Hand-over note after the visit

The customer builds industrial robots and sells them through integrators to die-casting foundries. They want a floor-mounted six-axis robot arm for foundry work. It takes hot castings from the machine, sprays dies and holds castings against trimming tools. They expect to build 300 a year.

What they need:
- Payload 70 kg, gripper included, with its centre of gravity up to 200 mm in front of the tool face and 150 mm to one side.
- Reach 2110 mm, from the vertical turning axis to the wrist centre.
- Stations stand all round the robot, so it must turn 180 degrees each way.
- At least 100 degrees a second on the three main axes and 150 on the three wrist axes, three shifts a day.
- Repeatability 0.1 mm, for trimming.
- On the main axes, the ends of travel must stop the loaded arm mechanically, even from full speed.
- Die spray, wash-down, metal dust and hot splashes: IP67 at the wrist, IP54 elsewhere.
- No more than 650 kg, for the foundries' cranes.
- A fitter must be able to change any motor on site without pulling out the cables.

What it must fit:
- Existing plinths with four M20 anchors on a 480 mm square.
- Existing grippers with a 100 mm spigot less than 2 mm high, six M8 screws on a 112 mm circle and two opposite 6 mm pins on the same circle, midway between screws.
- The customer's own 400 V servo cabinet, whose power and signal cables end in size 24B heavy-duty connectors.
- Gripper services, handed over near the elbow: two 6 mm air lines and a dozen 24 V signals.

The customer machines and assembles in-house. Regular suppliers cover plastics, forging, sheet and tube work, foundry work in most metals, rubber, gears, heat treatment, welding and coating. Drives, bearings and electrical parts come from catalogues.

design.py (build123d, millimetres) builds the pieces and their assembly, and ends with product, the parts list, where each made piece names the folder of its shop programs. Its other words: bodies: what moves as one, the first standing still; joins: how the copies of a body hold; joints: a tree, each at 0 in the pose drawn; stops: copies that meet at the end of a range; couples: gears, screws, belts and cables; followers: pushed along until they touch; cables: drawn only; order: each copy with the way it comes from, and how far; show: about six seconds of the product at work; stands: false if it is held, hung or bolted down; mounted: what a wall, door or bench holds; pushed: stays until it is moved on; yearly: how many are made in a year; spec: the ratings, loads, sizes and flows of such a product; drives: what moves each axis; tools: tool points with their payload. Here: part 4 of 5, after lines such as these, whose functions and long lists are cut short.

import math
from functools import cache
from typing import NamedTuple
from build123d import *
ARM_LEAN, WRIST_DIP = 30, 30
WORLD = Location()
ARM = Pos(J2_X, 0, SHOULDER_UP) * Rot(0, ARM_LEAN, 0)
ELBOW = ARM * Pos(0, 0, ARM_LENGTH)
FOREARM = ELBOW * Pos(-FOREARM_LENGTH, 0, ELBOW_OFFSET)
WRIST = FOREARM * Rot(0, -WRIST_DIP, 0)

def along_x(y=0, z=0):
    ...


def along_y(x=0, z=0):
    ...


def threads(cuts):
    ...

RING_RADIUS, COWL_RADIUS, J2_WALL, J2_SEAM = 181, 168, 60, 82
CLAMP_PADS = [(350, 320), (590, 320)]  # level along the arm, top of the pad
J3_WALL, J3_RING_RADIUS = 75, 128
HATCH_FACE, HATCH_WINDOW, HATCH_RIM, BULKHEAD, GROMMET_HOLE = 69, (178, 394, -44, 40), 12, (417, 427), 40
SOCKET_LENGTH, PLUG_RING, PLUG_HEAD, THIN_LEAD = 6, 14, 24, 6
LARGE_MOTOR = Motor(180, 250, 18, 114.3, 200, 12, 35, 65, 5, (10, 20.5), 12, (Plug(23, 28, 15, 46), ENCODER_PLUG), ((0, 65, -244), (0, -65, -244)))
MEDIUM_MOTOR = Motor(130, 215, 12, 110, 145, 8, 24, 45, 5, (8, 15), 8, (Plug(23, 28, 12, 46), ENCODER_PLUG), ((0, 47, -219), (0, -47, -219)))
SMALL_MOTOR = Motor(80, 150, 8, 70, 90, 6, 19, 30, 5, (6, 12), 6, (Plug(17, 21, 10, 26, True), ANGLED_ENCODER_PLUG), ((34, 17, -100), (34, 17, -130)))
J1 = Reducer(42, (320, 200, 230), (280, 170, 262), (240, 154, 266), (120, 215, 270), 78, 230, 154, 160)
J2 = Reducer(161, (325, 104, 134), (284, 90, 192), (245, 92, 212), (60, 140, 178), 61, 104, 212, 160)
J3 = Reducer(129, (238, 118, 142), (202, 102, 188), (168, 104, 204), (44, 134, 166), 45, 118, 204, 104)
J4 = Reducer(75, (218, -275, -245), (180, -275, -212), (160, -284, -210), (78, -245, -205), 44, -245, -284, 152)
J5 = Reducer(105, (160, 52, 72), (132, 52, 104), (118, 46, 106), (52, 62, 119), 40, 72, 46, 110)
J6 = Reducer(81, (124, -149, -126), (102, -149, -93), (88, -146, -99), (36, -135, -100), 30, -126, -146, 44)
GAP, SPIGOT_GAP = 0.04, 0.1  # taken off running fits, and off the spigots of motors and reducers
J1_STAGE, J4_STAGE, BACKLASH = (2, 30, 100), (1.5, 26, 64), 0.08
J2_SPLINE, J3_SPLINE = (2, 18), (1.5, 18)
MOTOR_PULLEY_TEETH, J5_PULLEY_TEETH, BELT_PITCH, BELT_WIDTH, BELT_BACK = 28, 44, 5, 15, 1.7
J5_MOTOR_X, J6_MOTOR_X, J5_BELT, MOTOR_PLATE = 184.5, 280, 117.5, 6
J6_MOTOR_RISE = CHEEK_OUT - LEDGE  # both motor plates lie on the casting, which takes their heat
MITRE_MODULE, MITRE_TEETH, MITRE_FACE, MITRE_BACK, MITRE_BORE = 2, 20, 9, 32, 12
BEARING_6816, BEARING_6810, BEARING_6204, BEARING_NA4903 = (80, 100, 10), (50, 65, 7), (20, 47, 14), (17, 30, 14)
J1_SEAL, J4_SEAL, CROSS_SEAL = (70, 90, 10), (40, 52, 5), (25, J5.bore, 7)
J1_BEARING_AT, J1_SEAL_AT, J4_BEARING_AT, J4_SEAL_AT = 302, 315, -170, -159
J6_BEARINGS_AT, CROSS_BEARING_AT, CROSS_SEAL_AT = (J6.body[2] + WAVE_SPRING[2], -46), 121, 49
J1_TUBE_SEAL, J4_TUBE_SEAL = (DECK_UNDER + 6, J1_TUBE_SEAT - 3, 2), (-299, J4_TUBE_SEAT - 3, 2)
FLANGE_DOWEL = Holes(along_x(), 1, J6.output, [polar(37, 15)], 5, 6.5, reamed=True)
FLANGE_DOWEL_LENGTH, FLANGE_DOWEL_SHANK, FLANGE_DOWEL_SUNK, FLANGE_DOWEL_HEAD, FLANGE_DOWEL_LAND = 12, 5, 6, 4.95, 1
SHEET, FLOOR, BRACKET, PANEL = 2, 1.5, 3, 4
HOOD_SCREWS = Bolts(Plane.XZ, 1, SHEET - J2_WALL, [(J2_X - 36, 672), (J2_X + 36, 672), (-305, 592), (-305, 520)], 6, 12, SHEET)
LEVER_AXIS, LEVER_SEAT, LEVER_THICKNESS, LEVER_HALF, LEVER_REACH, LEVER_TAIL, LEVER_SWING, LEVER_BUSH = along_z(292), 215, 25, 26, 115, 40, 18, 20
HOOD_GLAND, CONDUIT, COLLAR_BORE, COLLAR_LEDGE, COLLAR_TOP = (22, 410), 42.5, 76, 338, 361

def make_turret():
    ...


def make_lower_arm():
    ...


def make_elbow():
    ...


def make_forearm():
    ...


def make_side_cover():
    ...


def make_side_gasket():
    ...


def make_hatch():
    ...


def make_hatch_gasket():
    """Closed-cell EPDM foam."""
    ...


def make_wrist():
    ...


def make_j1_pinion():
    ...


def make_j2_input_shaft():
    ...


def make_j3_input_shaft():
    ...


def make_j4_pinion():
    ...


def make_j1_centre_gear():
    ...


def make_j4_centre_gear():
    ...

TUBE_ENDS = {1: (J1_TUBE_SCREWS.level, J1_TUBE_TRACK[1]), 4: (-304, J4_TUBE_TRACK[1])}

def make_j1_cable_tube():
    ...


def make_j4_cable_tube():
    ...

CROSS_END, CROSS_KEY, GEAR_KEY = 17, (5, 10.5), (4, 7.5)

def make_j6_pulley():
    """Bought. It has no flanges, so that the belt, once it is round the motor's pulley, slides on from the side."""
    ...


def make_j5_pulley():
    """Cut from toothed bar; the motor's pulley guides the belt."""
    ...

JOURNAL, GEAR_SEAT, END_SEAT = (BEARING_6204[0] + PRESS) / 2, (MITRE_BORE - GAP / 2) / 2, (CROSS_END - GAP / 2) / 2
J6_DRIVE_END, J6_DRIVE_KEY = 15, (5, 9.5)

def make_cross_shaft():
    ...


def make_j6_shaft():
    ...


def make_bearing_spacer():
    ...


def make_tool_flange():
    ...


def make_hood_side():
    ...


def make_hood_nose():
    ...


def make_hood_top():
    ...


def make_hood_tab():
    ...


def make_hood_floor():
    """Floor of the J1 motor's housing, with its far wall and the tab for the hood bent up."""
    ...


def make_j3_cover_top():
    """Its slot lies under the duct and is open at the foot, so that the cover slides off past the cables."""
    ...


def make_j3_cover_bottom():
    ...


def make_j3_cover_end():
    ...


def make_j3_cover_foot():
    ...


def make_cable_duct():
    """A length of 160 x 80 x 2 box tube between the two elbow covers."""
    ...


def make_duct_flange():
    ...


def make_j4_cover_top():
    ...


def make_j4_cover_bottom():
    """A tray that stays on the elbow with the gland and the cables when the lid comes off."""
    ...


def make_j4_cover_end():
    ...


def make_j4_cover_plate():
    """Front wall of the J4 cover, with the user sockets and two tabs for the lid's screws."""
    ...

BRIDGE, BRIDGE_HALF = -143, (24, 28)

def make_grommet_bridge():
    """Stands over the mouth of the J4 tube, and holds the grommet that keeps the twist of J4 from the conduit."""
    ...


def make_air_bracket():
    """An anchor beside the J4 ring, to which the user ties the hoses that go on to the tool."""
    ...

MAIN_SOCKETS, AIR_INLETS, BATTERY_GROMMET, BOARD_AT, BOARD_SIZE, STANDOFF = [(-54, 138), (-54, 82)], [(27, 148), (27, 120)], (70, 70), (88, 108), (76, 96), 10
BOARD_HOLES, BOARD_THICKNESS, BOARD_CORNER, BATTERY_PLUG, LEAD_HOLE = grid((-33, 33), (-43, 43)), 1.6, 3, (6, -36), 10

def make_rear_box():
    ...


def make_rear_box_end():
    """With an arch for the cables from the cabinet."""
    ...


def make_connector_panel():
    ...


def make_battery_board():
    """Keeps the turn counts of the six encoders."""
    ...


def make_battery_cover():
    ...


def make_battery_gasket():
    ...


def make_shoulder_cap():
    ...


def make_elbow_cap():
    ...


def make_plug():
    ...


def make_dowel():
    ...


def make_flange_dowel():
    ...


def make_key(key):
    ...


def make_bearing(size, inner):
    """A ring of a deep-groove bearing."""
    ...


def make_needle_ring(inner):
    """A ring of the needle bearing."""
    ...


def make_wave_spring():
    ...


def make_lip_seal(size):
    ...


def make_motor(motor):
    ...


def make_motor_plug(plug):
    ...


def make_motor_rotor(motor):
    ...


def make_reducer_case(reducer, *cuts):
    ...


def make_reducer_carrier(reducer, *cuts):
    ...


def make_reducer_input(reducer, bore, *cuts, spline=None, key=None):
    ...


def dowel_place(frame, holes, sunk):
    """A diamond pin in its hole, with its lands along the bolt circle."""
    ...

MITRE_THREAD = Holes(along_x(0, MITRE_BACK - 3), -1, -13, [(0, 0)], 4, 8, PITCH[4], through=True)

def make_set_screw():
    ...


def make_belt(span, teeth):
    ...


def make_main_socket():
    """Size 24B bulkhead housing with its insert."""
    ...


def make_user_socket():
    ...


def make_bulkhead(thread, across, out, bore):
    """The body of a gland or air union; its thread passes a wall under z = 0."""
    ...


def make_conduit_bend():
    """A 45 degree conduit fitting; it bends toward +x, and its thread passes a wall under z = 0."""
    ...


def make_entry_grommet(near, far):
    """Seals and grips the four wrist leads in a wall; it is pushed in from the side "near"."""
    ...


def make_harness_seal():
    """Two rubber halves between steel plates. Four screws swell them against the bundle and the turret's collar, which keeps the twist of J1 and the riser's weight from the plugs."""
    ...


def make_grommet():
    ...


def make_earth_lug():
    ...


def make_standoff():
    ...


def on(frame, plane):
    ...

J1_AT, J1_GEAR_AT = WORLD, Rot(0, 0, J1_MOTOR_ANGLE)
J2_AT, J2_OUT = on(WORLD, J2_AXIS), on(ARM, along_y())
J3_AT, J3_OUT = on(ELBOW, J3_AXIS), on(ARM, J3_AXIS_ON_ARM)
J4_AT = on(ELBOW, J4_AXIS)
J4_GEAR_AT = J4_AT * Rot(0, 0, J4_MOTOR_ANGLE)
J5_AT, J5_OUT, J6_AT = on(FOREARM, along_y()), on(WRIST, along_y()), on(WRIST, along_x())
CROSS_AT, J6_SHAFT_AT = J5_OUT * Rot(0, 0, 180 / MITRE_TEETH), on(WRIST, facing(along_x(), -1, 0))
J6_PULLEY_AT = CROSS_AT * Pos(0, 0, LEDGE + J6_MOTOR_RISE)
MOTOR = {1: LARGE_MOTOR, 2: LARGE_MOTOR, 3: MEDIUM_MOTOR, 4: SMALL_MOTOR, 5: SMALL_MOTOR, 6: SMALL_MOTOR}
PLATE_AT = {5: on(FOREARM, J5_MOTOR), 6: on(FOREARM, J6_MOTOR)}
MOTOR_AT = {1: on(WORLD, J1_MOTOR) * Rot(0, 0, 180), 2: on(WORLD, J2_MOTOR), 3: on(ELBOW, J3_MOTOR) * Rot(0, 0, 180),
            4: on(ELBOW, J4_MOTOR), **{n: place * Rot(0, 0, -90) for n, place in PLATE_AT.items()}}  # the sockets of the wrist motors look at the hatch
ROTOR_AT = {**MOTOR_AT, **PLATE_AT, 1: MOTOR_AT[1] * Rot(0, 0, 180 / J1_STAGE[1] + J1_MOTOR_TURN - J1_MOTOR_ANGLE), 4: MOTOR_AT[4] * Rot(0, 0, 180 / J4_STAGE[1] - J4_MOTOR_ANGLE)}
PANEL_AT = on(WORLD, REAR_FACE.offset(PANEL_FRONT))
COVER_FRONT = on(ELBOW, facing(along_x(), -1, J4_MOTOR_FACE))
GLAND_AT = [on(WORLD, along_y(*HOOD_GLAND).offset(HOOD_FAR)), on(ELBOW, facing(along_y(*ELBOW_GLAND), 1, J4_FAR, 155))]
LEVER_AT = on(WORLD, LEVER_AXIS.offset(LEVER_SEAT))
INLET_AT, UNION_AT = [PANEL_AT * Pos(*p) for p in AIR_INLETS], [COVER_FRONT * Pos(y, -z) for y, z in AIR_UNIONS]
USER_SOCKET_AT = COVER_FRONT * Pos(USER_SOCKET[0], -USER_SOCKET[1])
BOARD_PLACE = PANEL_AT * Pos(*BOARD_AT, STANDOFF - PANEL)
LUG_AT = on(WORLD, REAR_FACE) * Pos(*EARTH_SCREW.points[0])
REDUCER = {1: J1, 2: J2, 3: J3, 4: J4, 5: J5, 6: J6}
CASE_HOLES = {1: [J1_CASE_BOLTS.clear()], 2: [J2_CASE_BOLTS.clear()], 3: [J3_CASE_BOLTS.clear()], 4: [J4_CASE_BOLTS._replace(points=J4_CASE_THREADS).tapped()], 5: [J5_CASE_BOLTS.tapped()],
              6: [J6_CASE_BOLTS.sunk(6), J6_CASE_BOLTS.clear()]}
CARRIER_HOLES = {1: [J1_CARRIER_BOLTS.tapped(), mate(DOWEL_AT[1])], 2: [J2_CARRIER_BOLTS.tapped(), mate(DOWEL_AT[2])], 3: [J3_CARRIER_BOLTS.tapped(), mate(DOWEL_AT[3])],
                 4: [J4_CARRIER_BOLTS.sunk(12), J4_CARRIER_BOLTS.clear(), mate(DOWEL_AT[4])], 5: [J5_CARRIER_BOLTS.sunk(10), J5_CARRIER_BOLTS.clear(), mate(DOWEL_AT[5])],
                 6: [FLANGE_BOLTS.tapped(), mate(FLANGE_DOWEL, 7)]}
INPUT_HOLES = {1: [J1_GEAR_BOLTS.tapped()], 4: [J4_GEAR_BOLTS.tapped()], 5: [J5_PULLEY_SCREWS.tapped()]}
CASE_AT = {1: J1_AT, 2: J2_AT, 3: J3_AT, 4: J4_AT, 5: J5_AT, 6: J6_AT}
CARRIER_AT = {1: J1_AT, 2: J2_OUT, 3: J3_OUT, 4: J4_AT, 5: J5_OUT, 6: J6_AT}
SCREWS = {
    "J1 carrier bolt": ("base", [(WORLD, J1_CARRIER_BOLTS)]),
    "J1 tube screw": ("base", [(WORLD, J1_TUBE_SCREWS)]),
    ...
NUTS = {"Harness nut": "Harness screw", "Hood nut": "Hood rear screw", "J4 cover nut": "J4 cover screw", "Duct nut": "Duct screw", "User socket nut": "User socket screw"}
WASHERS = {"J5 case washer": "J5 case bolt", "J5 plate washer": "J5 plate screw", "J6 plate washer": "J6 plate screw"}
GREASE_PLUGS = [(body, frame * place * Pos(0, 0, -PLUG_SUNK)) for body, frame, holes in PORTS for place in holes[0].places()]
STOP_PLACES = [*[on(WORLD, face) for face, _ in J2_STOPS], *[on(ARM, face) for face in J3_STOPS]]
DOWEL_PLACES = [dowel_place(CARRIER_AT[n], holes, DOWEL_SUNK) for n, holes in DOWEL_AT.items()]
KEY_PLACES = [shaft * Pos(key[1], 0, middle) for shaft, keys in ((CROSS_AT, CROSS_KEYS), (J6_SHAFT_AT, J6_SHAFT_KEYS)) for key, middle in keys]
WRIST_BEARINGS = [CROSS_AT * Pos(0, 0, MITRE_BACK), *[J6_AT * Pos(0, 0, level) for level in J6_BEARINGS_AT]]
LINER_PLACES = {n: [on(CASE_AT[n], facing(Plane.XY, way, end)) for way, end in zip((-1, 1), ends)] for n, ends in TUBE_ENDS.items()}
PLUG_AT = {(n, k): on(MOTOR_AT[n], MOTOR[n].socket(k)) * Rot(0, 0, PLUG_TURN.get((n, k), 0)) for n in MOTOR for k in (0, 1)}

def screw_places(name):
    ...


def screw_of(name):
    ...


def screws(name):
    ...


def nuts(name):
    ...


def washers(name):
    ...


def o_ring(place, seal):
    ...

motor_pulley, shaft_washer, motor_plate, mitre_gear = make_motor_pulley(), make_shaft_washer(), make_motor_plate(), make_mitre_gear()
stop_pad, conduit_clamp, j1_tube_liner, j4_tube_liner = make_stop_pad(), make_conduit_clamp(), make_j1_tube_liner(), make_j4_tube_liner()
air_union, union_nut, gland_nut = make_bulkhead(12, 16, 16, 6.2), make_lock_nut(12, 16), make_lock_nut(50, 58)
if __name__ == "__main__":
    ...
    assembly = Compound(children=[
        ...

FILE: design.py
        WORLD * make_connector_panel(),  # Connector panel-1
        PANEL_AT * Pos(*MAIN_SOCKETS[0]) * make_main_socket(),  # Power socket-1
        PANEL_AT * Pos(*MAIN_SOCKETS[1]) * make_main_socket(),  # Signal socket-1
        *[place * air_union for place in INLET_AT + UNION_AT],  # Air union
        *[place * Pos(0, 0, -wall) * union_nut for places, wall in ((INLET_AT, PANEL), (UNION_AT, SHEET)) for place in places],  # Union nut
        PANEL_AT * Pos(*BATTERY_GROMMET) * make_grommet(),  # Grommet-1
        LUG_AT * make_earth_lug(),  # Earth lug-1
        *[BOARD_PLACE * Pos(x, y, -STANDOFF) * make_standoff() for x, y in BOARD_HOLES],  # Standoff
        BOARD_PLACE * make_battery_board(),  # Battery board-1
        PANEL_AT * Pos(*BOARD_AT) * make_battery_gasket(),  # Battery gasket-1
        PANEL_AT * Pos(*BOARD_AT) * make_battery_cover(),  # Battery cover-1
        WORLD * make_rear_box(),  # Rear box-1
        WORLD * make_rear_box_end(),  # Rear box end-1
        J1_AT * make_j1_cable_tube(),  # J1 cable tube-1
        *[place * j1_tube_liner for place in LINER_PLACES[1]],  # J1 tube liner
        o_ring(J1_AT, J1_TUBE_SEAL),  # J1 tube O-ring-1
        WORLD * make_turret(),  # Turret-1
        Pos(0, 0, COLLAR_LEDGE) * make_harness_seal(),  # Harness seal-1
        J1_GEAR_AT * make_j1_centre_gear(),  # J1 centre gear-1
        ROTOR_AT[1] * make_j1_pinion(),  # J1 pinion-1
        Pos(0, 0, J1_BEARING_AT) * make_bearing(BEARING_6816, False),  # J1 bearing outer ring-1

        Pos(0, 0, J1_BEARING_AT) * make_bearing(BEARING_6816, True),  # J1 bearing inner ring-1
        Pos(0, 0, J1_SEAL_AT) * make_lip_seal(J1_SEAL),  # J1 lip seal-1
        ROTOR_AT[2] * make_j2_input_shaft(),  # J2 input shaft-1
        *[place * stop_pad for place in STOP_PLACES],  # Stop pad
        WORLD * make_hood_floor(),  # Hood floor-1
        *nuts("Hood nut"),  # Hood nut
        WORLD * make_hood_side(),  # Hood side-1
        WORLD * make_hood_nose(),  # Hood nose-1
        WORLD * make_hood_top(),  # Hood top-1
        *[place * Rot(0, 0, turn) * make_hood_tab() for place, turn in zip(HOOD_SCREWS.places(), (0, 0, 90, 90))],  # Hood tab
        GLAND_AT[0] * make_bulkhead(50, 56, 30, CONDUIT + 1),  # Conduit gland-1
        GLAND_AT[1] * make_conduit_bend(),  # Conduit bend-1
        *[place * Pos(0, 0, -SHEET) * gland_nut for place in GLAND_AT],  # Gland nut
        ARM * make_lower_arm(),  # Lower arm-1
        J2_OUT * make_shoulder_cap(),  # Shoulder cap-1
        J3_OUT * make_elbow_cap(),  # Elbow cap-1
        *[on(ARM, along_y(0, z).offset(top)) * conduit_clamp for z, top in CLAMP_PADS],  # Conduit clamp
        ELBOW * make_elbow(),  # Elbow housing-1
        ROTOR_AT[3] * make_j3_input_shaft(),  # J3 input shaft-1
        J4_GEAR_AT * make_j4_centre_gear(),  # J4 centre gear-1
        ROTOR_AT[4] * make_j4_pinion(),  # J4 pinion-1
        *[place * shaft_washer for place in (ROTOR_AT[4], ROTOR_AT[5], ROTOR_AT[6], J6_PULLEY_AT)],  # Shaft washer
        J4_AT * Pos(0, 0, J4_BEARING_AT) * make_bearing(BEARING_6810, False),  # J4 bearing outer ring-1
        J4_AT * Pos(0, 0, J4_BEARING_AT) * make_bearing(BEARING_6810, True),  # J4 bearing inner ring-1
        J4_AT * Pos(0, 0, J4_SEAL_AT) * make_lip_seal(J4_SEAL),  # J4 lip seal-1
        ELBOW * make_j3_cover_top(),  # J3 cover top-1
        ELBOW * make_j3_cover_bottom(),  # J3 cover bottom-1
        ELBOW * make_j3_cover_end(),  # J3 cover end-1
        ELBOW * make_j3_cover_foot(),  # J3 cover foot-1
        ELBOW * make_cable_duct(),  # Cable duct-1
        ELBOW * make_duct_flange(),  # Duct flange-1
        *nuts("Duct nut"),  # Duct nut
        ELBOW * make_j4_cover_plate(),  # J4 cover plate-1
        ELBOW * make_grommet_bridge(),  # Grommet bridge-1
        J4_AT * make_entry_grommet(BRIDGE + SHEET, BRIDGE),  # Elbow grommet-1
        ELBOW * make_j4_cover_top(),  # J4 cover top-1
        ELBOW * make_j4_cover_bottom(),  # J4 cover bottom-1
        ELBOW * make_j4_cover_end(),  # J4 cover end-1
        *nuts("J4 cover nut"),  # J4 cover nut
        USER_SOCKET_AT * make_user_socket(),  # User socket-1
        *nuts("User socket nut"),  # User socket nut
        ELBOW * make_air_bracket(),  # Air bracket-1
        FOREARM * make_forearm(),  # Forearm-1
        J4_AT * make_j4_cable_tube(),  # J4 cable tube-1
        *[place * j4_tube_liner for place in LINER_PLACES[4]],  # J4 tube liner
        o_ring(J4_AT, J4_TUBE_SEAL),  # J4 tube O-ring-1
        *[place * motor_plate for place in PLATE_AT.values()],  # Motor plate
        *[ROTOR_AT[n] * motor_pulley for n in (5, 6)],  # Motor pulley
        J5_AT * make_j5_pulley(),  # J5 pulley-1
        J6_PULLEY_AT * make_j6_pulley(),  # J6 pulley-1
        J5_AT * Pos(0, 0, J5_BELT) * make_belt(J5_MOTOR_X, J5_PULLEY_TEETH),  # J5 belt-1
        J5_AT * Pos(0, 0, J5_BELT + J6_MOTOR_RISE) * make_belt(J6_MOTOR_X, MOTOR_PULLEY_TEETH),  # J6 belt-1
        FOREARM * make_side_gasket(),  # Side gasket-1
        FOREARM * make_side_cover(),  # Side cover-1
        on(FOREARM, along_x()) * make_entry_grommet(*BULKHEAD),  # Bulkhead grommet-1
        FOREARM * make_hatch_gasket(),  # Hatch gasket-1
        FOREARM * make_hatch(),  # Hatch-1
        WRIST * make_wrist(),  # Wrist housing-1
        CROSS_AT * make_cross_shaft(),  # Cross shaft-1
        J6_SHAFT_AT * make_j6_shaft(),  # J6 shaft-1
        *[place * mitre_gear for place in (CROSS_AT, J6_SHAFT_AT)],  # Mitre gear
        *[place * Rot(0, -90, 0) * Pos(MITRE_BACK - 3, 0, GEAR_SEAT + 6) * make_set_screw() for place in (CROSS_AT, J6_SHAFT_AT)],  # Set screw
        *[place * make_key(GEAR_KEY) for place in KEY_PLACES[::2]],  # Gear key
        *[place * make_key(CROSS_KEY) for place in KEY_PLACES[1::2]],  # Drive key
        *[place * make_bearing(BEARING_6204, False) for place in WRIST_BEARINGS],  # Wrist bearing outer ring
        *[place * make_bearing(BEARING_6204, True) for place in WRIST_BEARINGS],  # Wrist bearing inner ring
        J6_AT * Pos(0, 0, J6.body[2]) * make_wave_spring(),  # Wave spring-1
        CROSS_AT * make_needle_ring(False),  # Pulley bearing outer ring-1
        CROSS_AT * make_needle_ring(True),  # Pulley bearing inner ring-1
        CROSS_AT * Pos(0, 0, CROSS_BEARING_AT + BEARING_NA4903[2]) * make_bearing_spacer(),  # Bearing spacer-1
        J5_OUT * Pos(0, 0, CROSS_SEAL_AT) * make_lip_seal(CROSS_SEAL),  # Cross shaft seal-1
        J6_AT * make_tool_flange(),  # Tool flange-1
        CASE_AT[1] * make_reducer_case(J1, *CASE_HOLES[1]),  # J1 reducer case-1
        CARRIER_AT[1] * make_reducer_carrier(J1, *CARRIER_HOLES[1]),  # J1 reducer carrier-1
        J1_GEAR_AT * make_reducer_input(J1, 74, *INPUT_HOLES[1]),  # J1 reducer input-1
        o_ring(CASE_AT[1], J1.case_seal),  # J1 case O-ring-1
        o_ring(CARRIER_AT[1], J1.carrier_seal),  # J1 carrier O-ring-1
        MOTOR_AT[1] * make_motor(MOTOR[1]),  # J1 motor-1
        ROTOR_AT[1] * make_motor_rotor(MOTOR[1]),  # J1 rotor-1
        PLUG_AT[1, 0] * make_motor_plug(MOTOR[1].plugs[0]),  # J1 power plug-1
        PLUG_AT[1, 1] * make_motor_plug(MOTOR[1].plugs[1]),  # J1 encoder plug-1
        o_ring(MOTOR_AT[1], MOTOR[1].seal),  # J1 motor O-ring-1
        CASE_AT[2] * make_reducer_case(J2, *CASE_HOLES[2]),  # J2 reducer case-1
        CARRIER_AT[2] * make_reducer_carrier(J2, *CARRIER_HOLES[2]),  # J2 reducer carrier-1
        ROTOR_AT[2] * Pos(0, 0, -J2_WALL) * make_reducer_input(J2, 10, spline=J2_SPLINE),  # J2 reducer input-1
        o_ring(CASE_AT[2], J2.case_seal),  # J2 case O-ring-1
        o_ring(CARRIER_AT[2], J2.carrier_seal),  # J2 carrier O-ring-1
        MOTOR_AT[2] * make_motor(MOTOR[2]),  # J2 motor-1
        ROTOR_AT[2] * make_motor_rotor(MOTOR[2]),  # J2 rotor-1
        PLUG_AT[2, 0] * make_motor_plug(MOTOR[2].plugs[0]),  # J2 power plug-1
        PLUG_AT[2, 1] * make_motor_plug(MOTOR[2].plugs[1]),  # J2 encoder plug-1
        o_ring(MOTOR_AT[2], MOTOR[2].seal),  # J2 motor O-ring-1
        CASE_AT[3] * make_reducer_case(J3, *CASE_HOLES[3]),  # J3 reducer case-1
        CARRIER_AT[3] * make_reducer_carrier(J3, *CARRIER_HOLES[3]),  # J3 reducer carrier-1
        ROTOR_AT[3] * Pos(0, 0, -J3_WALL) * make_reducer_input(J3, 10, spline=J3_SPLINE),  # J3 reducer input-1
        o_ring(CASE_AT[3], J3.case_seal),  # J3 case O-ring-1
        o_ring(CARRIER_AT[3], J3.carrier_seal),  # J3 carrier O-ring-1
        MOTOR_AT[3] * make_motor(MOTOR[3]),  # J3 motor-1
        ROTOR_AT[3] * make_motor_rotor(MOTOR[3]),  # J3 rotor-1
        PLUG_AT[3, 0] * make_motor_plug(MOTOR[3].plugs[0]),  # J3 power plug-1
        PLUG_AT[3, 1] * make_motor_plug(MOTOR[3].plugs[1]),  # J3 encoder plug-1
        o_ring(MOTOR_AT[3], MOTOR[3].seal),  # J3 motor O-ring-1
        CASE_AT[4] * make_reducer_case(J4, *CASE_HOLES[4]),  # J4 reducer case-1
        CARRIER_AT[4] * make_reducer_carrier(J4, *CARRIER_HOLES[4]),  # J4 reducer carrier-1
        J4_GEAR_AT * make_reducer_input(J4, 43, *INPUT_HOLES[4]),  # J4 reducer input-1
        o_ring(CASE_AT[4], J4.case_seal),  # J4 case O-ring-1
        o_ring(CARRIER_AT[4], J4.carrier_seal),  # J4 carrier O-ring-1
        MOTOR_AT[4] * make_motor(MOTOR[4]),  # J4 motor-1
        ROTOR_AT[4] * make_motor_rotor(MOTOR[4]),  # J4 rotor-1
        PLUG_AT[4, 0] * make_motor_plug(MOTOR[4].plugs[0]),  # J4 power plug-1
        PLUG_AT[4, 1] * make_motor_plug(MOTOR[4].plugs[1]),  # J4 encoder plug-1
        o_ring(MOTOR_AT[4], MOTOR[4].seal),  # J4 motor O-ring-1
        CASE_AT[5] * make_reducer_case(J5, *CASE_HOLES[5]),  # J5 reducer case-1
        CARRIER_AT[5] * make_reducer_carrier(J5, *CARRIER_HOLES[5]),  # J5 reducer carrier-1
        J5_AT * make_reducer_input(J5, 27, *INPUT_HOLES[5]),  # J5 reducer input-1
        o_ring(CASE_AT[5], J5.case_seal),  # J5 case O-ring-1
        o_ring(CARRIER_AT[5], J5.carrier_seal),  # J5 carrier O-ring-1
        MOTOR_AT[5] * make_motor(MOTOR[5]),  # J5 motor-1
        ROTOR_AT[5] * make_motor_rotor(MOTOR[5]),  # J5 rotor-1
        PLUG_AT[5, 0] * make_motor_plug(MOTOR[5].plugs[0]),  # J5 power plug-1
        PLUG_AT[5, 1] * make_motor_plug(MOTOR[5].plugs[1]),  # J5 encoder plug-1
        CASE_AT[6] * make_reducer_case(J6, *CASE_HOLES[6]),  # J6 reducer case-1
        CARRIER_AT[6] * make_reducer_carrier(J6, *CARRIER_HOLES[6]),  # J6 reducer carrier-1
        J6_AT * make_reducer_input(J6, J6_DRIVE_END + GAP / 2, key=J6_DRIVE_KEY),  # J6 reducer input-1
        o_ring(CASE_AT[6], J6.case_seal),  # J6 case O-ring-1
        o_ring(CARRIER_AT[6], J6.carrier_seal),  # J6 carrier O-ring-1
        MOTOR_AT[6] * make_motor(MOTOR[6]),  # J6 motor-1
        ROTOR_AT[6] * make_motor_rotor(MOTOR[6]),  # J6 rotor-1
        PLUG_AT[6, 0] * make_motor_plug(MOTOR[6].plugs[0]),  # J6 power plug-1
        PLUG_AT[6, 1] * make_motor_plug(MOTOR[6].plugs[1]),  # J6 encoder plug-1
        *[place * make_dowel() for place in DOWEL_PLACES],  # Dowel
        dowel_place(J6_AT, FLANGE_DOWEL, FLANGE_DOWEL_SUNK) * make_flange_dowel(),  # Flange dowel-1
        *washers("J5 case washer"),  # J5 case washer
        *washers("J5 plate washer"),  # J5 plate washer
        *washers("J6 plate washer"),  # J6 plate washer
        *[place * make_plug() for _, place in GREASE_PLUGS],  # Grease plug
        *screws("J1 carrier bolt"),  # J1 carrier bolt
        *screws("J1 tube screw"),  # J1 tube screw
        *screws("Base floor screw"),  # Base floor screw
        *screws("Harness screw"),  # Harness screw
        *screws("Panel screw"),  # Panel screw
        *screws("Earth screw"),  # Earth screw
        *screws("Main socket screw"),  # Main socket screw
        *screws("Board screw"),  # Board screw
        *screws("Battery cover screw"),  # Battery cover screw
        *screws("Rear box screw"),  # Rear box screw
        *screws("Lever screw"),  # Lever screw
        *screws("J1 case bolt"),  # J1 case bolt
        *screws("J1 motor bolt"),  # J1 motor bolt
        *screws("J2 case bolt"),  # J2 case bolt
        *screws("J2 motor bolt"),  # J2 motor bolt
        *screws("Stop screw"),  # Stop screw
        *screws("Hood floor screw"),  # Hood floor screw
        *screws("Hood screw"),  # Hood screw
        *screws("Hood rear screw"),  # Hood rear screw
        *screws("J1 gear bolt"),  # J1 gear bolt
        *screws("J1 end screw"),  # J1 end screw
        *screws("J2 end screw"),  # J2 end screw
        *screws("J2 carrier bolt"),  # J2 carrier bolt
        *screws("J3 carrier bolt"),  # J3 carrier bolt
        *screws("Cap screw"),  # Cap screw
        *screws("Clamp screw"),  # Clamp screw
        *screws("J3 stop screw"),  # J3 stop screw
        *screws("J3 case bolt"),  # J3 case bolt
        *screws("J3 motor bolt"),  # J3 motor bolt
        *screws("J4 case bolt"),  # J4 case bolt
        *screws("J4 motor bolt"),  # J4 motor bolt
        *screws("J3 cover screw"),  # J3 cover screw
        *screws("J4 plate screw"),  # J4 plate screw
        *screws("J4 cover screw"),  # J4 cover screw
        *screws("Duct screw"),  # Duct screw
        *screws("User socket screw"),  # User socket screw
        *screws("Bracket screw"),  # Bracket screw
        *screws("J3 end screw"),  # J3 end screw
        *screws("J4 gear bolt"),  # J4 gear bolt
        *screws("J4 end screw"),  # J4 end screw
        *screws("J4 carrier bolt"),  # J4 carrier bolt
        *screws("J4 tube screw"),  # J4 tube screw
        *screws("J5 case bolt"),  # J5 case bolt
        *screws("J5 motor bolt"),  # J5 motor bolt
        *screws("J6 motor bolt"),  # J6 motor bolt
        *screws("J5 plate screw"),  # J5 plate screw
        *screws("J6 plate screw"),  # J6 plate screw
        *screws("Side cover screw"),  # Side cover screw
        *screws("Hatch screw"),  # Hatch screw
        *screws("J5 pulley screw"),  # J5 pulley screw
        *screws("J5 end screw"),  # J5 end screw
        *screws("J6 end screw"),  # J6 end screw
        *screws("Cross shaft screw"),  # Cross shaft screw
        *screws("J5 carrier bolt"),  # J5 carrier bolt
        *screws("J6 case bolt"),  # J6 case bolt
        *screws("Flange bolt"),  # Flange bolt
    ])


# ---------------------------------------------------------------- pieces
YELLOW, WHITE = "#eba50f paint", "#ececec paint"
IRON, LIGHT_ALLOY, SHEET_STEEL, MILD_STEEL, GEAR_STEEL, BAR_ALLOY = "ductile iron", "aluminium A356", "steel DC01", "mild steel S235", "case-hardening steel 16MnCr5", "aluminium 6061-T6"
ACETAL = "acetal (POM)"
MADE = [
    (IRON, YELLOW, ["Base", "Turret", "Lower arm", "Elbow housing"]),
    (LIGHT_ALLOY, WHITE, ["Forearm", "Side cover", "Wrist housing"]),  # the foundry heat treats them to T6 before they are machined
    (SHEET_STEEL, YELLOW, ["Base floor", "Rear box", "Rear box end", "Connector panel", "Hood floor", "Hood side", "Hood nose", "Hood top", "Hood tab", "Shoulder cap", "Elbow cap", "J3 cover top",
                           "J3 cover bottom", "J3 cover end", "J3 cover foot", "J4 cover plate", "J4 cover top", "J4 cover bottom", "J4 cover end", "Duct flange", "Grommet bridge"]),
    (SHEET_STEEL, WHITE, ["Hatch"]),
    (MILD_STEEL, YELLOW, ["Cable duct", "Lever bush"]),
    ("structural steel S355", YELLOW, ["Stop lever"]),
    ("TPU", "#eba50f plastic", ["Stop pad"]),
    (SHEET_STEEL, "black paint", ["Air bracket"]),
    (SHEET_STEEL, "zinc steel", ["Conduit clamp", "Harness clamp"]),
    (GEAR_STEEL, "steel", ["J2 input shaft", "J3 input shaft"]),
    ("steel C45", "steel", ["J1 cable tube", "J4 cable tube", "Cross shaft", "J6 shaft"]),
    ("alloy steel 42CrMo4", "blackened steel", ["Tool flange"]),
    (BAR_ALLOY, "aluminium", ["J5 pulley"]),
    (MILD_STEEL, "zinc steel", ["Motor plate", "Shaft washer", "Bearing spacer"]),
    (ACETAL, "white plastic", ["J1 tube liner", "J4 tube liner"]),
    ("ABS V0", "black plastic", ["Battery cover"]),
    ("rubber NBR", "black rubber", ["Battery gasket", "Side gasket", "Harness liner"]),
    ("foam", "black rubber", ["Panel gasket", "Hatch gasket"]),
    ("FR4", "green plastic", ["Battery board"]),
]


def bought(name, material, finish, grams, cuts=()):
    return {"bought": name, "material": material, "finish": finish, "grams": grams, **({"threads": list(cuts)} if cuts else {})}


def bought_o_ring(seal):
    return {"bought": f"ORING {seal[1]}x{seal[2]}", "material": "rubber FKM"}


def thread(male, d, pitch, start, end, place=WORLD):
    return {"male": male, "d": d, "pitch": pitch, "from": list((place * Pos(0, 0, start)).position), "to": list((place * Pos(0, 0, end)).position)}


# Motors: name, grams of stator and rotor. Their windings reach the axes' top speeds with at most 340 V of back EMF.
# The power is what they give without a pause; a move at top speed under full load takes more, for a second or so.
# Reducers: rated torque, grams of case, carrier and input, finish of the case.
FITTINGS = "brake, absolute encoder, thermal protector and shaft seal, IP67"
MOTOR_DATA = {LARGE_MOTOR: (f"AC servo motor 400 V 5 kW, 32 N m at 17 A, 60 N m peak, 3000 rpm at most, 180 flange, with 24 V 72 N m {FITTINGS}", 19500, 6500),
              MEDIUM_MOTOR: (f"AC servo motor 400 V 3 kW, 15 N m at 9.4 A, 38 N m peak, 3500 rpm at most, 130 flange, with 24 V 24 N m {FITTINGS}", 9800, 3000),
              SMALL_MOTOR: (f"AC servo motor 400 V 1 kW, 3.2 N m at 3.6 A, 8 N m peak, 6000 rpm at most, 80 flange, with 24 V 4 N m {FITTINGS}", 2800, 800)}
REDUCER_DATA = {1: (1960, 13000, 26000, 3000, "steel"), 2: (3724, 16000, 27500, 500, "steel"), 3: (1570, 7000, 12800, 200, "steel"),
                4: (890, 5000, 8600, 1000, YELLOW), 5: (410, 1900, 3200, 600, "dark grey paint"), 6: (200, 1700, 1700, 200, WHITE)}
# Plugs, by their thread: poles and rating, grams
PLUG_DATA = {23: ("power plug M23 x 1, 3 + earth + 2 poles, 630 V 35 A", 110), 17: ("power plug M17 x 1, 3 + earth + 2 poles, 630 V 14 A", 50), 12: ("signal plug M12 x 1, A-coded, 8 poles, 30 V 2 A", 20)}


def bought_plug(plug):
    name, grams = PLUG_DATA[plug.thread]
    return bought(f"keyed {'angled' if plug.angled else 'straight'} {name}, screened, cord grip for {plug.lead} mm, IP67", "zinc", "nickel", grams, [thread(False, plug.thread, 1, 0, SOCKET_LENGTH + 0.5)])


def bought_gear(module, teeth, kind, grams):
    """The spur stages run at 9 and 12 m/s, and so want ground flanks."""
    return bought(f"{kind}, module {module}, {teeth} teeth, case hardened to 60 HRC, flanks ground to DIN 3962 grade 6", "steel", "steel", grams)


def plugs(n):
    return [f"J{n} power plug", f"J{n} encoder plug"]


def drive_pieces(n):
    motor, reducer, (torque, *grams, finish) = MOTOR[n], REDUCER[n], REDUCER_DATA[n]
    motor_name, stator, rotor = MOTOR_DATA[motor]
    name = f"cycloidal reducer {torque} N m {reducer.ratio}:1 with main bearings{' for 3300 N m' * (n == 4)} and FKM seal" + "s, greased for life" * (n > 4)
    tapped = lambda holes: threads(cut.local for cut in holes.get(n, ()))
    return {f"J{n} motor": bought(motor_name, "aluminium", "black paint", stator, [thread(True, plug.thread, 1, 0, SOCKET_LENGTH, motor.socket(k).location) for k, plug in enumerate(motor.plugs)]),
            f"J{n} rotor": bought(motor_name, "steel", "steel", rotor, threads([motor.shaft_thread])),
            **{name: bought_plug(plug) for name, plug in zip(plugs(n), motor.plugs)},
            f"J{n} reducer case": bought(name, "steel", finish, grams[0], tapped(CASE_HOLES)),
            f"J{n} reducer carrier": bought(name, "steel", "steel", grams[1], tapped(CARRIER_HOLES)),
            f"J{n} reducer input": bought(name, "steel", "steel", grams[2], tapped(INPUT_HOLES)),
            f"J{n} case O-ring": bought_o_ring(reducer.case_seal), f"J{n} carrier O-ring": bought_o_ring(reducer.carrier_seal),
            **({f"J{n} motor O-ring": bought_o_ring(motor.seal)} if n < 5 else {})}


PIECES = {name: {"folder": name.lower().replace(" ", "_"), "material": material, "finish": finish} for material, finish, names in MADE for name in names}
PIECES |= {name: piece for n in MOTOR for name, piece in drive_pieces(n).items()}
PIECES |= {name: {"bought": f"{bolts.standard} M{bolts.d}x{bolts.length}"} for name, (_, [(_, bolts), *_]) in SCREWS.items()}
PIECES |= {name: {"bought": f"ISO4032 M{screw_of(screw).d}"} for name, screw in NUTS.items()}
PIECES |= {name: {"bought": f"ISO7089 M{screw_of(screw).d}"} for name, screw in WASHERS.items()}
PIECES["Hatch screw"]["finish"], PIECES["Bracket screw"]["finish"] = WHITE, "zinc steel"
for painted in ("Harness nut", "Hood nut", "J4 cover nut", "Duct nut", "Duct screw", "Lever screw", "Rear box screw", "Hood screw", "Hood rear screw", "J3 cover screw", "J4 cover screw", "Cap screw"):
    PIECES[painted]["finish"] = YELLOW
for black in ("Flange bolt", "Stop screw", "J3 stop screw", "User socket screw"):
    PIECES[black]["finish"] = "blackened steel"
PIECES |= {
    "J1 pinion": bought_gear(*J1_STAGE[:2], "input pinion, bore 35 H7 with keyway", 1120),
    "J1 centre gear": bought_gear(*J1_STAGE[::2], "centre gear", 4960),
    "J4 pinion": bought_gear(*J4_STAGE[:2], "input pinion, bore 19 H7 with keyway", 165),
    "J4 centre gear": bought_gear(*J4_STAGE[::2], "centre gear", 1280),
    "J1 bearing outer ring": bought("ball bearing 6816, 80 x 100 x 10", "steel", "steel", 100),
    "J1 bearing inner ring": bought("ball bearing 6816, 80 x 100 x 10", "steel", "steel", 55),
    "J4 bearing outer ring": bought("ball bearing 6810, 50 x 65 x 7", "steel", "steel", 34),
    "J4 bearing inner ring": bought("ball bearing 6810, 50 x 65 x 7", "steel", "steel", 18),
    "Wrist bearing outer ring": bought("ball bearing 6204-2RS C3, 20 x 47 x 14", "steel", "steel", 72),
    "Wrist bearing inner ring": bought("ball bearing 6204-2RS C3, 20 x 47 x 14", "steel", "steel", 34),
    "Pulley bearing outer ring": bought("needle bearing NA4903-2RS, 17 x 30 x 14", "steel", "steel", 25),
    "Pulley bearing inner ring": bought("needle bearing NA4903-2RS, 17 x 30 x 14", "steel", "steel", 15),
    "Wave spring": bought("crest-to-crest wave spring for a 47 bore, free length 7, 200 N at 4", "spring steel", "steel", 7),
    "Cross shaft seal": bought("radial shaft seal 25 x 40 x 7 FKM", "rubber FKM", "brown rubber", 9),
    "J1 lip seal": bought("radial shaft seal 70 x 90 x 10 FKM", "rubber FKM", "brown rubber", 40),
    "J4 lip seal": bought("radial shaft seal 40 x 52 x 5 FKM", "rubber FKM", "brown rubber", 8),
    "J1 tube O-ring": bought_o_ring(J1_TUBE_SEAL), "J4 tube O-ring": bought_o_ring(J4_TUBE_SEAL),
    "Mitre gear": bought("hardened mitre gear, module 2, 20 teeth, bore 12 with keyway", "steel", "steel", 85, threads([MITRE_THREAD])),
    "Set screw": {"bought": "ISO4026 M4x6"},
    "Gear key": bought("parallel key DIN 6885 A 4 x 4 x 12", "steel", "steel", 1.4),
    "Drive key": bought("parallel key DIN 6885 A 5 x 5 x 12", "steel", "steel", 2.2),
    "Motor pulley": bought("timing pulley HTD 28-5M-15 with two flanges and hub, bore 19 H7 with keyway", "steel", "blackened steel", 205),
    "J6 pulley": bought("timing pulley HTD 28-5M-15 without flanges, bore 17 H7 with keyway", "steel", "blackened steel", 175),
    "J5 belt": bought("timing belt HTD 550-5M-15", "rubber CR", "black rubber", 32),
    "J6 belt": bought("timing belt HTD 700-5M-15", "rubber CR", "black rubber", 41),
    "Dowel": bought("diamond locating pin, hardened and ground, shank 8 p6 x 10, head 7.95 x 10 with lands of 1.6", "steel", "steel", 6),
    "Flange dowel": bought("diamond locating pin, hardened and ground, shank 5 p6 x 5, head 4.95 x 7 with lands of 1", "steel", "steel", 1.3),
    "Standoff": {"bought": "STANDOFF M3x10"},
    "Grease plug": bought("taper screw plug DIN 906 M10 x 1 with thread sealant", "steel", YELLOW, 4, [thread(True, 10, 1, 0, -8)]),
    "Power socket": bought("heavy-duty connector size 24B, 500 V, 12 poles 40 A and 24 poles 16 A, keyed", "aluminium", "grey paint", 380),
    "Signal socket": bought("heavy-duty connector size 24B, 108 poles, 50 V 10 A, keyed", "aluminium", "grey paint", 340),
    "User socket": bought("keyed circular socket, 19 poles, 24 V 3 A, square flange", "aluminium", "black paint", 45),
    "Air union": bought("bulkhead air union for 6 mm tube, M12 x 1", "brass", "black plastic", 22, [thread(True, 12, 1, 0, -12)]),
    "Union nut": bought("lock nut M12 x 1", "brass", "nickel", 4, [thread(False, 12, 1, 0, -5)]),
    "Conduit gland": bought("gland M50 x 1.5 for conduit NW 36, with strain relief, IP67", "PA6", "black plastic", 50, [thread(True, 50, 1.5, 0, -12)]),
    "Conduit bend": bought("45 degree fitting M50 x 1.5 for conduit NW 36, IP67", "PA6", "black plastic", 70, [thread(True, 50, 1.5, 0, -12)]),
    "Bulkhead grommet": bought("split cable entry grommet for a 40 mm hole, 2 x 10 and 2 x 6 mm, with strain relief, IP67", "rubber CR", "black rubber", 30),
    "Elbow grommet": bought("split cable entry grommet for a 40 mm hole in 2 mm sheet, 2 x 10 and 2 x 6 mm, with strain relief", "rubber CR", "black rubber", 20),
    "Harness seal": bought("split expanding cable seal for a 75 to 77 mm hole and a 40 mm bundle, with strain relief", "rubber EPDM", "black rubber", 180),
    "Gland nut": bought("lock nut M50 x 1.5", "PA6", "black plastic", 8, [thread(False, 50, 1.5, 0, -5)]),
    "Grommet": bought("sealing grommet 12 x 4, IP67", "rubber CR", "black rubber", 1),
    "Earth lug": bought("ring terminal M6, 6 mm2", "copper", "tin", 4),
}

COUNT = {name: len(screw_places(name)) for name in SCREWS}
COUNT |= {name: COUNT[screw] for name, screw in (NUTS | WASHERS).items()}
COUNT |= {"Standoff": 4, "Hood tab": 4, "Stop pad": 4, "Conduit clamp": 2, "Motor plate": 2, "J1 tube liner": 2, "J4 tube liner": 2}


def all_of(*names):
    """Every copy of the pieces; a name that has its number stands for that copy alone."""
    return [copy for name in names for copy in ([name] if name not in PIECES else [f"{name}-{k + 1}" for k in range(COUNT.get(name, 1))])]


def case(n):
    return [f"J{n} reducer case", f"J{n} case O-ring"]


def carrier(n):
    return [f"J{n} reducer carrier", f"J{n} carrier O-ring", *[f"Dowel-{n}"][:n < 6]]


def stator(n):
    return [f"J{n} motor", *plugs(n), *[f"J{n} motor O-ring"][:n < 5]]


HOOD, REAR_BOX = ["Hood side", "Hood nose", "Hood top", "Hood tab"], ["Rear box", "Rear box end"]
J3_COVER = ["J3 cover top", "J3 cover bottom", "J3 cover end", "J3 cover foot"]
J4_TRAY, J4_DUCT, J4_LID = ["J4 cover plate", "Grommet bridge", "J4 cover bottom"], ["Cable duct", "Duct flange"], ["J4 cover top", "J4 cover end"]

BODIES = {
    "base": ["Base", *carrier(1), "J1 cable tube", "J1 tube liner", "J1 tube O-ring"],
    "stop lever": ["Stop lever"],
    "turret": ["Turret", *case(1), *case(2), *stator(1), *stator(2), "J1 bearing outer ring", "J1 lip seal", "Harness seal", "Stop pad-1", "Stop pad-2", "Hood floor", "Hood nut", *HOOD, "Conduit gland-1", "Gland nut-1"],
    "J1 gear": ["J1 centre gear", "J1 reducer input", "J1 bearing inner ring"],
    "J1 rotor": ["J1 rotor", "J1 pinion"],
    "arm": ["Lower arm", *carrier(2), *carrier(3), "Shoulder cap", "Elbow cap", "Conduit clamp", "Stop pad-3", "Stop pad-4"],
    "J2 rotor": ["J2 rotor", "J2 input shaft", "J2 reducer input"],
    "elbow": ["Elbow housing", *case(3), *case(4), *stator(3), *stator(4), "J4 bearing outer ring", "J4 lip seal", *J3_COVER, *J4_TRAY, *J4_DUCT, *J4_LID, "J4 cover nut", "Duct nut", "Air bracket",
              "User socket", "User socket nut", "Air union-3", "Air union-4", "Union nut-3", "Union nut-4", "Conduit bend", "Gland nut-2", "Elbow grommet"],
    "J3 rotor": ["J3 rotor", "J3 input shaft", "J3 reducer input"],
    "forearm": ["Forearm", *carrier(4), *case(5), *stator(5), *stator(6), "J4 cable tube", "J4 tube liner", "J4 tube O-ring", "Motor plate", "J5 belt", "J6 belt", "Side gasket", "Side cover",
                "Bulkhead grommet", "Hatch gasket", "Hatch", *WASHERS],
    "J4 gear": ["J4 centre gear", "J4 reducer input", "J4 bearing inner ring"],
    "J4 rotor": ["J4 rotor", "J4 pinion", "Shaft washer-1"],
    "wrist": ["Wrist housing", *carrier(5), *case(6), "Cross shaft seal", "Wave spring", *[f"Wrist bearing outer ring-{k}" for k in (1, 2, 3)]],
    "J5 input": ["J5 pulley", "J5 reducer input", "Pulley bearing outer ring"],
    "J5 rotor": ["J5 rotor", "Motor pulley-1", "Shaft washer-2"],
    "flange": ["Tool flange", "Flange dowel", *carrier(6)],
    "J6 input": ["J6 shaft", "J6 reducer input", "Mitre gear-2", "Set screw-2", "Gear key-2", "Drive key-2", "Wrist bearing inner ring-2", "Wrist bearing inner ring-3"],
    "cross shaft": ["Cross shaft", "Mitre gear-1", "Set screw-1", "Gear key-1", "Drive key-1", "Wrist bearing inner ring-1", "Pulley bearing inner ring", "Bearing spacer", "J6 pulley", "Shaft washer-4"],
    "J6 rotor": ["J6 rotor", "Motor pulley-2", "Shaft washer-3"],
}
for name, (body, _) in SCREWS.items():
    BODIES[body].append(name)
for k, (body, _) in enumerate(GREASE_PLUGS):
    BODIES[body].append(f"Grease plug-{k + 1}")

# The sheet covers are TIG welded at their corners, and their nuts are tacked on.
SEAMS = [("Rear box", "Rear box end"), ("Hood side", "Hood top"), ("Hood side", "Hood nose"), ("Hood nose", "Hood top"), *zip(all_of("Hood tab"), ["Hood top"] * 2 + ["Hood nose"] * 2),
         ("J3 cover top", "J3 cover bottom"), ("J3 cover top", "J3 cover end"), ("J3 cover bottom", "J3 cover end"), ("J3 cover top", "J3 cover foot"), ("J3 cover bottom", "J3 cover foot"),
         ("J4 cover bottom", "J4 cover plate"), ("Grommet bridge", "J4 cover plate"), ("Cable duct", "Duct flange"), ("J4 cover top", "J4 cover end"), *zip(all_of("J4 cover nut"), ["J4 cover plate"] * 4 + ["J4 cover bottom"]),
         *[(nut, "Hood floor") for nut in all_of("Hood nut")], *[(nut, "Base floor") for nut in all_of("Harness nut")], *[(nut, "J4 cover bottom") for nut in all_of("Duct nut")]]
PRESSED = [("J1 lip seal", "Turret"), ("J1 bearing inner ring", "J1 centre gear"), ("J4 lip seal", "Elbow housing"), ("J4 bearing inner ring", "J4 centre gear"),
           ("Pulley bearing outer ring", "J5 pulley"), ("Cross shaft seal", "J5 reducer carrier"), ("Bulkhead grommet", "Forearm"), ("Flange dowel", "Tool flange"),
           *[(liner, f"J{n} cable tube") for n in TUBE_ENDS for liner in all_of(f"J{n} tube liner")], ("Harness seal", "Turret"), ("Elbow grommet", "Grommet bridge"),
           ("Wrist bearing inner ring-1", "Cross shaft"), ("Wrist bearing inner ring-2", "J6 shaft"), ("Wrist bearing inner ring-3", "J6 shaft"),
           *[(standoff, "Connector panel") for standoff in all_of("Standoff")],  # self-clinching: the sheet flows into their knurled heads
           *[(f"Dowel-{n}", link) for n, link in enumerate(["Base", "Lower arm", "Lower arm", "Forearm", "Wrist housing"], 1)]]


# ---------------------------------------------------------------- joints and drives
def way(place, sign=1):
    """The z axis of a place, as a direction."""
    return [round(v * sign, 6) for v in Plane(place).z_dir]


def hinge(name, parent, child, place, level, span=None, sign=1):
    return {"name": name, "type": "hinge", "on": parent, "moves": child, "at": list((place * Pos(0, 0, level)).position), "axis": way(place, sign), **({"range": span} if span else {})}


JOINTS = [
    hinge("J1", "base", "turret", J1_AT, J1.seat, [-180, 180]),
    hinge("J2", "turret", "arm", J2_AT, J2.flange[2], [ARM_LEAN - 90, ARM_LEAN + 135], -1),
    hinge("J3", "arm", "elbow", J3_AT, J3.flange[2], [-185, 80], -1),
    hinge("J4", "elbow", "forearm", J4_AT, J4.seat, [-200, 200]),
    hinge("J5", "forearm", "wrist", J5_AT, J5.seat, [-125 - WRIST_DIP, 125 - WRIST_DIP], -1),
    hinge("J6", "wrist", "flange", J6_AT, J6.seat, [-360, 360]),
    hinge("J1 gear", "turret", "J1 gear", J1_AT, J1_BEARING_AT), hinge("J1 rotor", "turret", "J1 rotor", MOTOR_AT[1], 0, sign=-1),
    hinge("J2 rotor", "turret", "J2 rotor", MOTOR_AT[2], 0, sign=-1), hinge("J3 rotor", "elbow", "J3 rotor", MOTOR_AT[3], 0, sign=-1),
    hinge("J4 gear", "elbow", "J4 gear", J4_AT, J4_BEARING_AT), hinge("J4 rotor", "elbow", "J4 rotor", MOTOR_AT[4], 0, sign=-1),
    hinge("J5 input", "forearm", "J5 input", J5_AT, J5.body[2], sign=-1), hinge("J5 rotor", "forearm", "J5 rotor", MOTOR_AT[5], 0, sign=-1),
    hinge("J6 input", "wrist", "J6 input", J6_AT, J6.body[2]), hinge("cross shaft", "wrist", "cross shaft", CROSS_AT, MITRE_BACK),
    hinge("J6 rotor", "forearm", "J6 rotor", MOTOR_AT[6], 0),
    hinge("stop lever", "base", "stop lever", LEVER_AT, LEVER_THICKNESS / 2, [-LEVER_SWING, LEVER_SWING]),
]


def through_reducer(n, follower, sign):
    return {"follows": follower, "drive": f"J{n}", "ratio": sign * REDUCER[n].ratio, "between": all_of(f"J{n} reducer input", f"J{n} reducer carrier"), "unit": True}


COUPLES = [
    through_reducer(1, "J1 gear", -1), through_reducer(2, "J2 rotor", 1), through_reducer(3, "J3 rotor", -1),
    through_reducer(4, "J4 gear", 1), through_reducer(5, "J5 input", 1), through_reducer(6, "J6 input", 1),
    {"follows": "J1 rotor", "drive": "J1 gear", "ratio": -J1_STAGE[2] / J1_STAGE[1], "between": all_of("J1 pinion", "J1 centre gear")},
    {"follows": "J4 rotor", "drive": "J4 gear", "ratio": -J4_STAGE[2] / J4_STAGE[1], "between": all_of("J4 pinion", "J4 centre gear")},
    {"follows": "J5 rotor", "drive": "J5 input", "between": ["Motor pulley-1", "J5 pulley-1"], "belt": "J5 belt-1"},
    {"follows": "cross shaft", "drive": "J6 input", "ratio": 1, "between": ["Mitre gear-1", "Mitre gear-2"]},
    # The cross shaft lies on the J5 axis, so J5 also turns J6 by 1/81 of its own angle, which the controller takes off
    {"follows": "J6 rotor", "drive": "cross shaft", "between": ["Motor pulley-2", "J6 pulley-1"], "belt": "J6 belt-1"},
]
# Rated torque, peak torque and speed. Each motor gives both torques through its gearing at 85 % efficiency, and each reducer bears them.
# The J4 reducer is chosen for its crossed-roller main bearings, which allow a tilting moment of 3300 N m, and twice that in an emergency stop.
RATINGS = {1: (1960, 4900, 120), 2: (3724, 7800, 110), 3: (1570, 3900, 140), 4: (490, 1200, 190), 5: (410, 1000, 170), 6: (200, 500, 250)}
DRIVES = [{"joint": f"J{n}", "by": all_of(f"J{n} motor", f"J{n} rotor"), "rated": rated, "peak": peak, "speed": speed, "brake": True, **({"with": "J5"} if n == 6 else {})}
          for n, (rated, peak, speed) in RATINGS.items()]


# ---------------------------------------------------------------- order of assembly
def put(names, place=None, sign=1, travel=60):
    names = [names] if isinstance(names, str) else names
    return {"put": all_of(*names), **({"from": way(place, sign), "travel": travel} if place else {})}


def screw_in(*names, reach=5):
    """One step for each pattern of screws."""
    steps = []
    for name in names:
        copies = all_of(name)
        for frame, bolts in SCREWS[name][1]:
            steps.append(put(copies[:len(bolts.points)], frame * bolts.places()[0], travel=bolts.length + reach))
            copies = copies[len(bolts.points):]
    return steps


def group(name, steps, place, sign=1, travel=300):
    return [{"group": name, "steps": steps}, put(f"@{name}", place, sign, travel)]


def reducer_steps(n, sign):
    """A reducer with its O-rings; its output looks to the side "sign"."""
    return [put([f"J{n} reducer {part}" for part in ("case", "carrier", "input")]), {"put": all_of(f"J{n} case O-ring"), "in_place": "opened"},
            put(f"J{n} carrier O-ring", CASE_AT[n], sign, 20)]


def motor_steps(n, *hub):
    return [put([f"J{n} motor", f"J{n} rotor"]), *[put(name, MOTOR_AT[n], travel=80) for name in hub]]


def plug_steps(n, travel):
    return [put(name, PLUG_AT[n, k], travel=travel) for k, name in enumerate(plugs(n))]


def bolts_and_plugs(n):
    return [*screw_in(f"J{n} motor bolt", reach=MOTOR[n].length), *plug_steps(n, 15)]


def motor_with_hub(n, *hub):
    return [*group(f"J{n} drive", motor_steps(n, f"J{n} motor O-ring", *hub) + screw_in(f"J{n} end screw"), MOTOR_AT[n], -1, 400), *bolts_and_plugs(n)]


def washers_and_screws(name):
    frame, bolts = SCREWS[WASHERS[name]][1][0]
    return [put(name, frame * bolts.places()[0], travel=bolts.length), *screw_in(WASHERS[name])]


def wrist_motor(n):
    k = n - 4
    steps = [*motor_steps(n, f"Motor plate-{k}"), *screw_in(f"J{n} motor bolt", reach=MOTOR[n].length)]
    pulley = [put(f"Motor pulley-{k}", MOTOR_AT[n]), put(f"Shaft washer-{k + 1}", MOTOR_AT[n]), *screw_in(f"J{n} end screw")]
    return [*group(f"J{n} drive", steps, MOTOR_AT[n], 1, 220), *washers_and_screws(f"J{n} plate washer"), *pulley, {"put": all_of(f"J{n} belt"), "in_place": "opened"}]


def from_above(name, back):
    """A grommet comes down through the hatch or the open lid, and then along the forearm's axis into its hole."""
    return {"put": all_of(name), "path": [[round(v, 3) for v in (FOREARM * Pos(*move)).position - FOREARM.position] for move in ((back, 0, 0), (0, 0, 140))]}


def shaft_steps(shaft, k, place, bearing):
    keyed = place * Rot(0, 90, 0)
    return [put(shaft), put([f"Wrist bearing outer ring-{bearing}", f"Wrist bearing inner ring-{bearing}"], place, -1), put(f"Gear key-{k}", keyed, travel=10), put(f"Mitre gear-{k}", place, -1),
            put(f"Set screw-{k}", keyed, -1, 20)]


def gear_steps(n, place):
    """The bearing is warmed to 90 C and dropped onto its gear; later its outer ring slides into the casting."""
    return [put(f"J{n} centre gear", place, travel=80), *screw_in(f"J{n} gear bolt"), put([f"J{n} bearing outer ring", f"J{n} bearing inner ring"], place, travel=30)]


def tube_steps(n):
    liners = [put(liner, place, travel=120) for liner, place in zip(all_of(f"J{n} tube liner"), LINER_PLACES[n])]
    return [put(f"J{n} cable tube"), *liners, {"put": all_of(f"J{n} tube O-ring"), "in_place": "opened"}]


def pad_steps(*numbers):
    return [put(f"Stop pad-{k}", STOP_PLACES[k - 1]) for k in numbers]


def welded(names, places):
    return [put(names[0]), *[put(name, *place) for name, place in zip(names[1:], places)]]


X_WAY, Y_WAY = along_x().location, along_y().location
TURRET_STEPS = [
    put("Turret"), put("J1 lip seal", WORLD, -1, 180),
    *group("J1 reducer", [*reducer_steps(1, -1), *gear_steps(1, WORLD)], WORLD, -1, 180), *screw_in("J1 case bolt"),
]
WRIST_STEPS = [
    put("Wrist housing"),
    *group("J6 shaft", [*shaft_steps("J6 shaft", 2, J6_SHAFT_AT, 3), put(["Wrist bearing outer ring-2", "Wrist bearing inner ring-2"], J6_SHAFT_AT),
                        put("Drive key-2", J6_SHAFT_AT * Rot(0, 90, 0), travel=10)], J6_SHAFT_AT, 1, 130), put("Wave spring", J6_SHAFT_AT),
    *group("J6 reducer", reducer_steps(6, -1), J6_SHAFT_AT, 1, 60), *screw_in("J6 case bolt"),
    *group("tool flange", [put("Tool flange"), put("Flange dowel", J6_AT, travel=20)], J6_SHAFT_AT, 1, 60), *screw_in("Flange bolt"),
    *group("cross shaft", shaft_steps("Cross shaft", 1, CROSS_AT, 1), J5_OUT, 1, 80), put("Dowel-5", J5_OUT),
    *group("J5 reducer", [*reducer_steps(5, -1), put("Cross shaft seal", J5_OUT, -1, 20)], J5_OUT, 1, 130), *screw_in("J5 carrier bolt"),
]
FOREARM_STEPS = [
    put("Forearm"), *group("wrist", WRIST_STEPS, J5_AT, -1, 260), *washers_and_screws("J5 case washer"),
    *group("J5 pulley", [put("J5 pulley"), put(["Pulley bearing outer ring", "Pulley bearing inner ring"], J5_AT)], J5_AT, 1, 60), *screw_in("J5 pulley screw"), put("Bearing spacer", J5_AT),
    *wrist_motor(5), put("Drive key-1", CROSS_AT * Rot(0, 90, 0), travel=10), put("J6 pulley", J5_AT), put("Shaft washer-4", J5_AT), *screw_in("Cross shaft screw"), *wrist_motor(6),
    put("Side gasket", J5_AT), put("Side cover", J5_AT), *screw_in("Side cover screw"),
    *group("J4 tube", tube_steps(4), J4_AT, 1, 60), *screw_in("J4 tube screw"), put("Dowel-4", J4_AT),
    *group("J4 reducer", reducer_steps(4, -1), J4_AT, 1, 160), *screw_in("J4 carrier bolt"), *gear_steps(4, J4_AT),
]
ELBOW_STEPS = [
    put("Elbow housing"), *group("J3 reducer", reducer_steps(3, 1), J3_AT, 1, 80), *screw_in("J3 case bolt"), put("J4 lip seal", J4_AT),
]
PANEL_STEPS = [
    put("Connector panel"), put("Standoff", PANEL_AT, -1, 20), put(["Power socket", "Signal socket"], PANEL_AT), *screw_in("Main socket screw"),
    put(["Air union-1", "Air union-2"], PANEL_AT), put(["Union nut-1", "Union nut-2"], PANEL_AT, -1), put("Grommet", PANEL_AT), put("Battery board", PANEL_AT), *screw_in("Board screw"),
    put("Battery gasket", PANEL_AT), put("Battery cover", PANEL_AT), *screw_in("Battery cover screw"),
]
TRAY_STEPS = [
    *welded(J4_TRAY, [(J4_AT, 1)] * 2), *[put(nut, place, -1, 10) for nut, place in zip(all_of("J4 cover nut"), screw_places("J4 cover screw"))],
    put("Duct nut", ELBOW, travel=10), *group("duct", welded(J4_DUCT, [(J4_AT, -1)]), ELBOW, -1, 60), *screw_in("Duct screw"),
    put("User socket", COVER_FRONT), *screw_in("User socket screw"), put("User socket nut", COVER_FRONT, -1, 20),
    put(["Air union-3", "Air union-4"], COVER_FRONT), put(["Union nut-3", "Union nut-4"], COVER_FRONT, -1), put("Conduit bend", Y_WAY), put("Gland nut-2", Y_WAY, -1, 20),
]
# The base is bolted by its feet to an open stand, 800 high, which leaves its underside free for the J1 bolts, the harness and the floor.
ORDER = [
    put("Base"), put("Stop lever", WORLD, travel=40), put("Lever bush", WORLD, travel=40), *screw_in("Lever screw"), put("Dowel-1", WORLD),
    *group("turret", TURRET_STEPS, WORLD, 1, 120), *screw_in("J1 carrier bolt"), *group("J1 tube", tube_steps(1), WORLD, -1, 360), *screw_in("J1 tube screw"),
    *pad_steps(1, 2), *screw_in("Stop screw"),
    *group("hood floor", [put("Hood floor"), put("Hood nut", X_WAY, -1, 20)], WORLD, 1, 420), *screw_in("Hood floor screw"),
    {"put": ["Conduit gland-1"], "path": [[0, 20, 0], [260, 0, 0]]}, put("Gland nut-1", Y_WAY, -1, 360),
    *motor_with_hub(1, "J1 pinion"),
    *group("J2 reducer", reducer_steps(2, 1), J2_AT, 1, 200), *screw_in("J2 case bolt"), *motor_with_hub(2, "J2 input shaft"),
    *group("arm", [put("Lower arm"), put(["Dowel-2", "Dowel-3"], Y_WAY, -1, 140), *pad_steps(3, 4), *screw_in("J3 stop screw")], J2_AT, 1, 220), *screw_in("J2 carrier bolt"),
    *group("elbow", ELBOW_STEPS, J3_AT, -1, 150), *screw_in("J3 carrier bolt"),
    *group("forearm", FOREARM_STEPS, J4_AT, -1, 140), *screw_in("J4 case bolt", reach=300), *motor_with_hub(3, "J3 input shaft"),
    put("Air bracket", Y_WAY, -1), *screw_in("Bracket screw"),
    *group("J4 tray", TRAY_STEPS, J4_AT, 1, 300), *screw_in("J4 plate screw"), *motor_with_hub(4, "J4 pinion", "Shaft washer-1"),
    put("Harness seal", WORLD, travel=340), from_above("Elbow grommet", 25), from_above("Bulkhead grommet", -60), *plug_steps(5, 45), *plug_steps(6, 45),
    put("Hatch gasket", FOREARM), put("Hatch", FOREARM), *screw_in("Hatch screw"),
    *[put(f"Grease plug-{k + 1}", place, travel=15) for k, (_, place) in enumerate(GREASE_PLUGS)],
    put(["Shoulder cap", "Elbow cap"], Y_WAY, travel=80), *screw_in("Cap screw"), put("Conduit clamp", Y_WAY), *screw_in("Clamp screw"),
    *group("J3 cover", welded(J3_COVER, [(ELBOW, -1), (Y_WAY, -1), (Y_WAY, 1)]), Y_WAY, -1, 300), *screw_in("J3 cover screw"),
    *group("J4 lid", welded(J4_LID, [(J4_AT, 1)]), J4_AT, 1, 200), *screw_in("J4 cover screw"),
    *group("hood", welded(HOOD, [(X_WAY, -1), (WORLD, 1), (Y_WAY, 1)]), Y_WAY, -1, 320), *screw_in("Hood screw", "Hood rear screw"),
    *group("base floor", [put("Base floor"), put("Harness nut", WORLD, travel=20), *group("harness clamp", [put("Harness clamp"), put("Harness liner", WORLD, -1)], WORLD, 1, 80),
                          *screw_in("Harness screw")], WORLD, -1, 80), *screw_in("Base floor screw"),
    put("Panel gasket", PANEL_AT), *group("connector panel", PANEL_STEPS, PANEL_AT, 1, 60), *screw_in("Panel screw"), put("Earth lug", PANEL_AT), *screw_in("Earth screw"),
    *group("rear box", welded(REAR_BOX, [(X_WAY, 1)]), X_WAY, 1, 120), *screw_in("Rear box screw"),
]
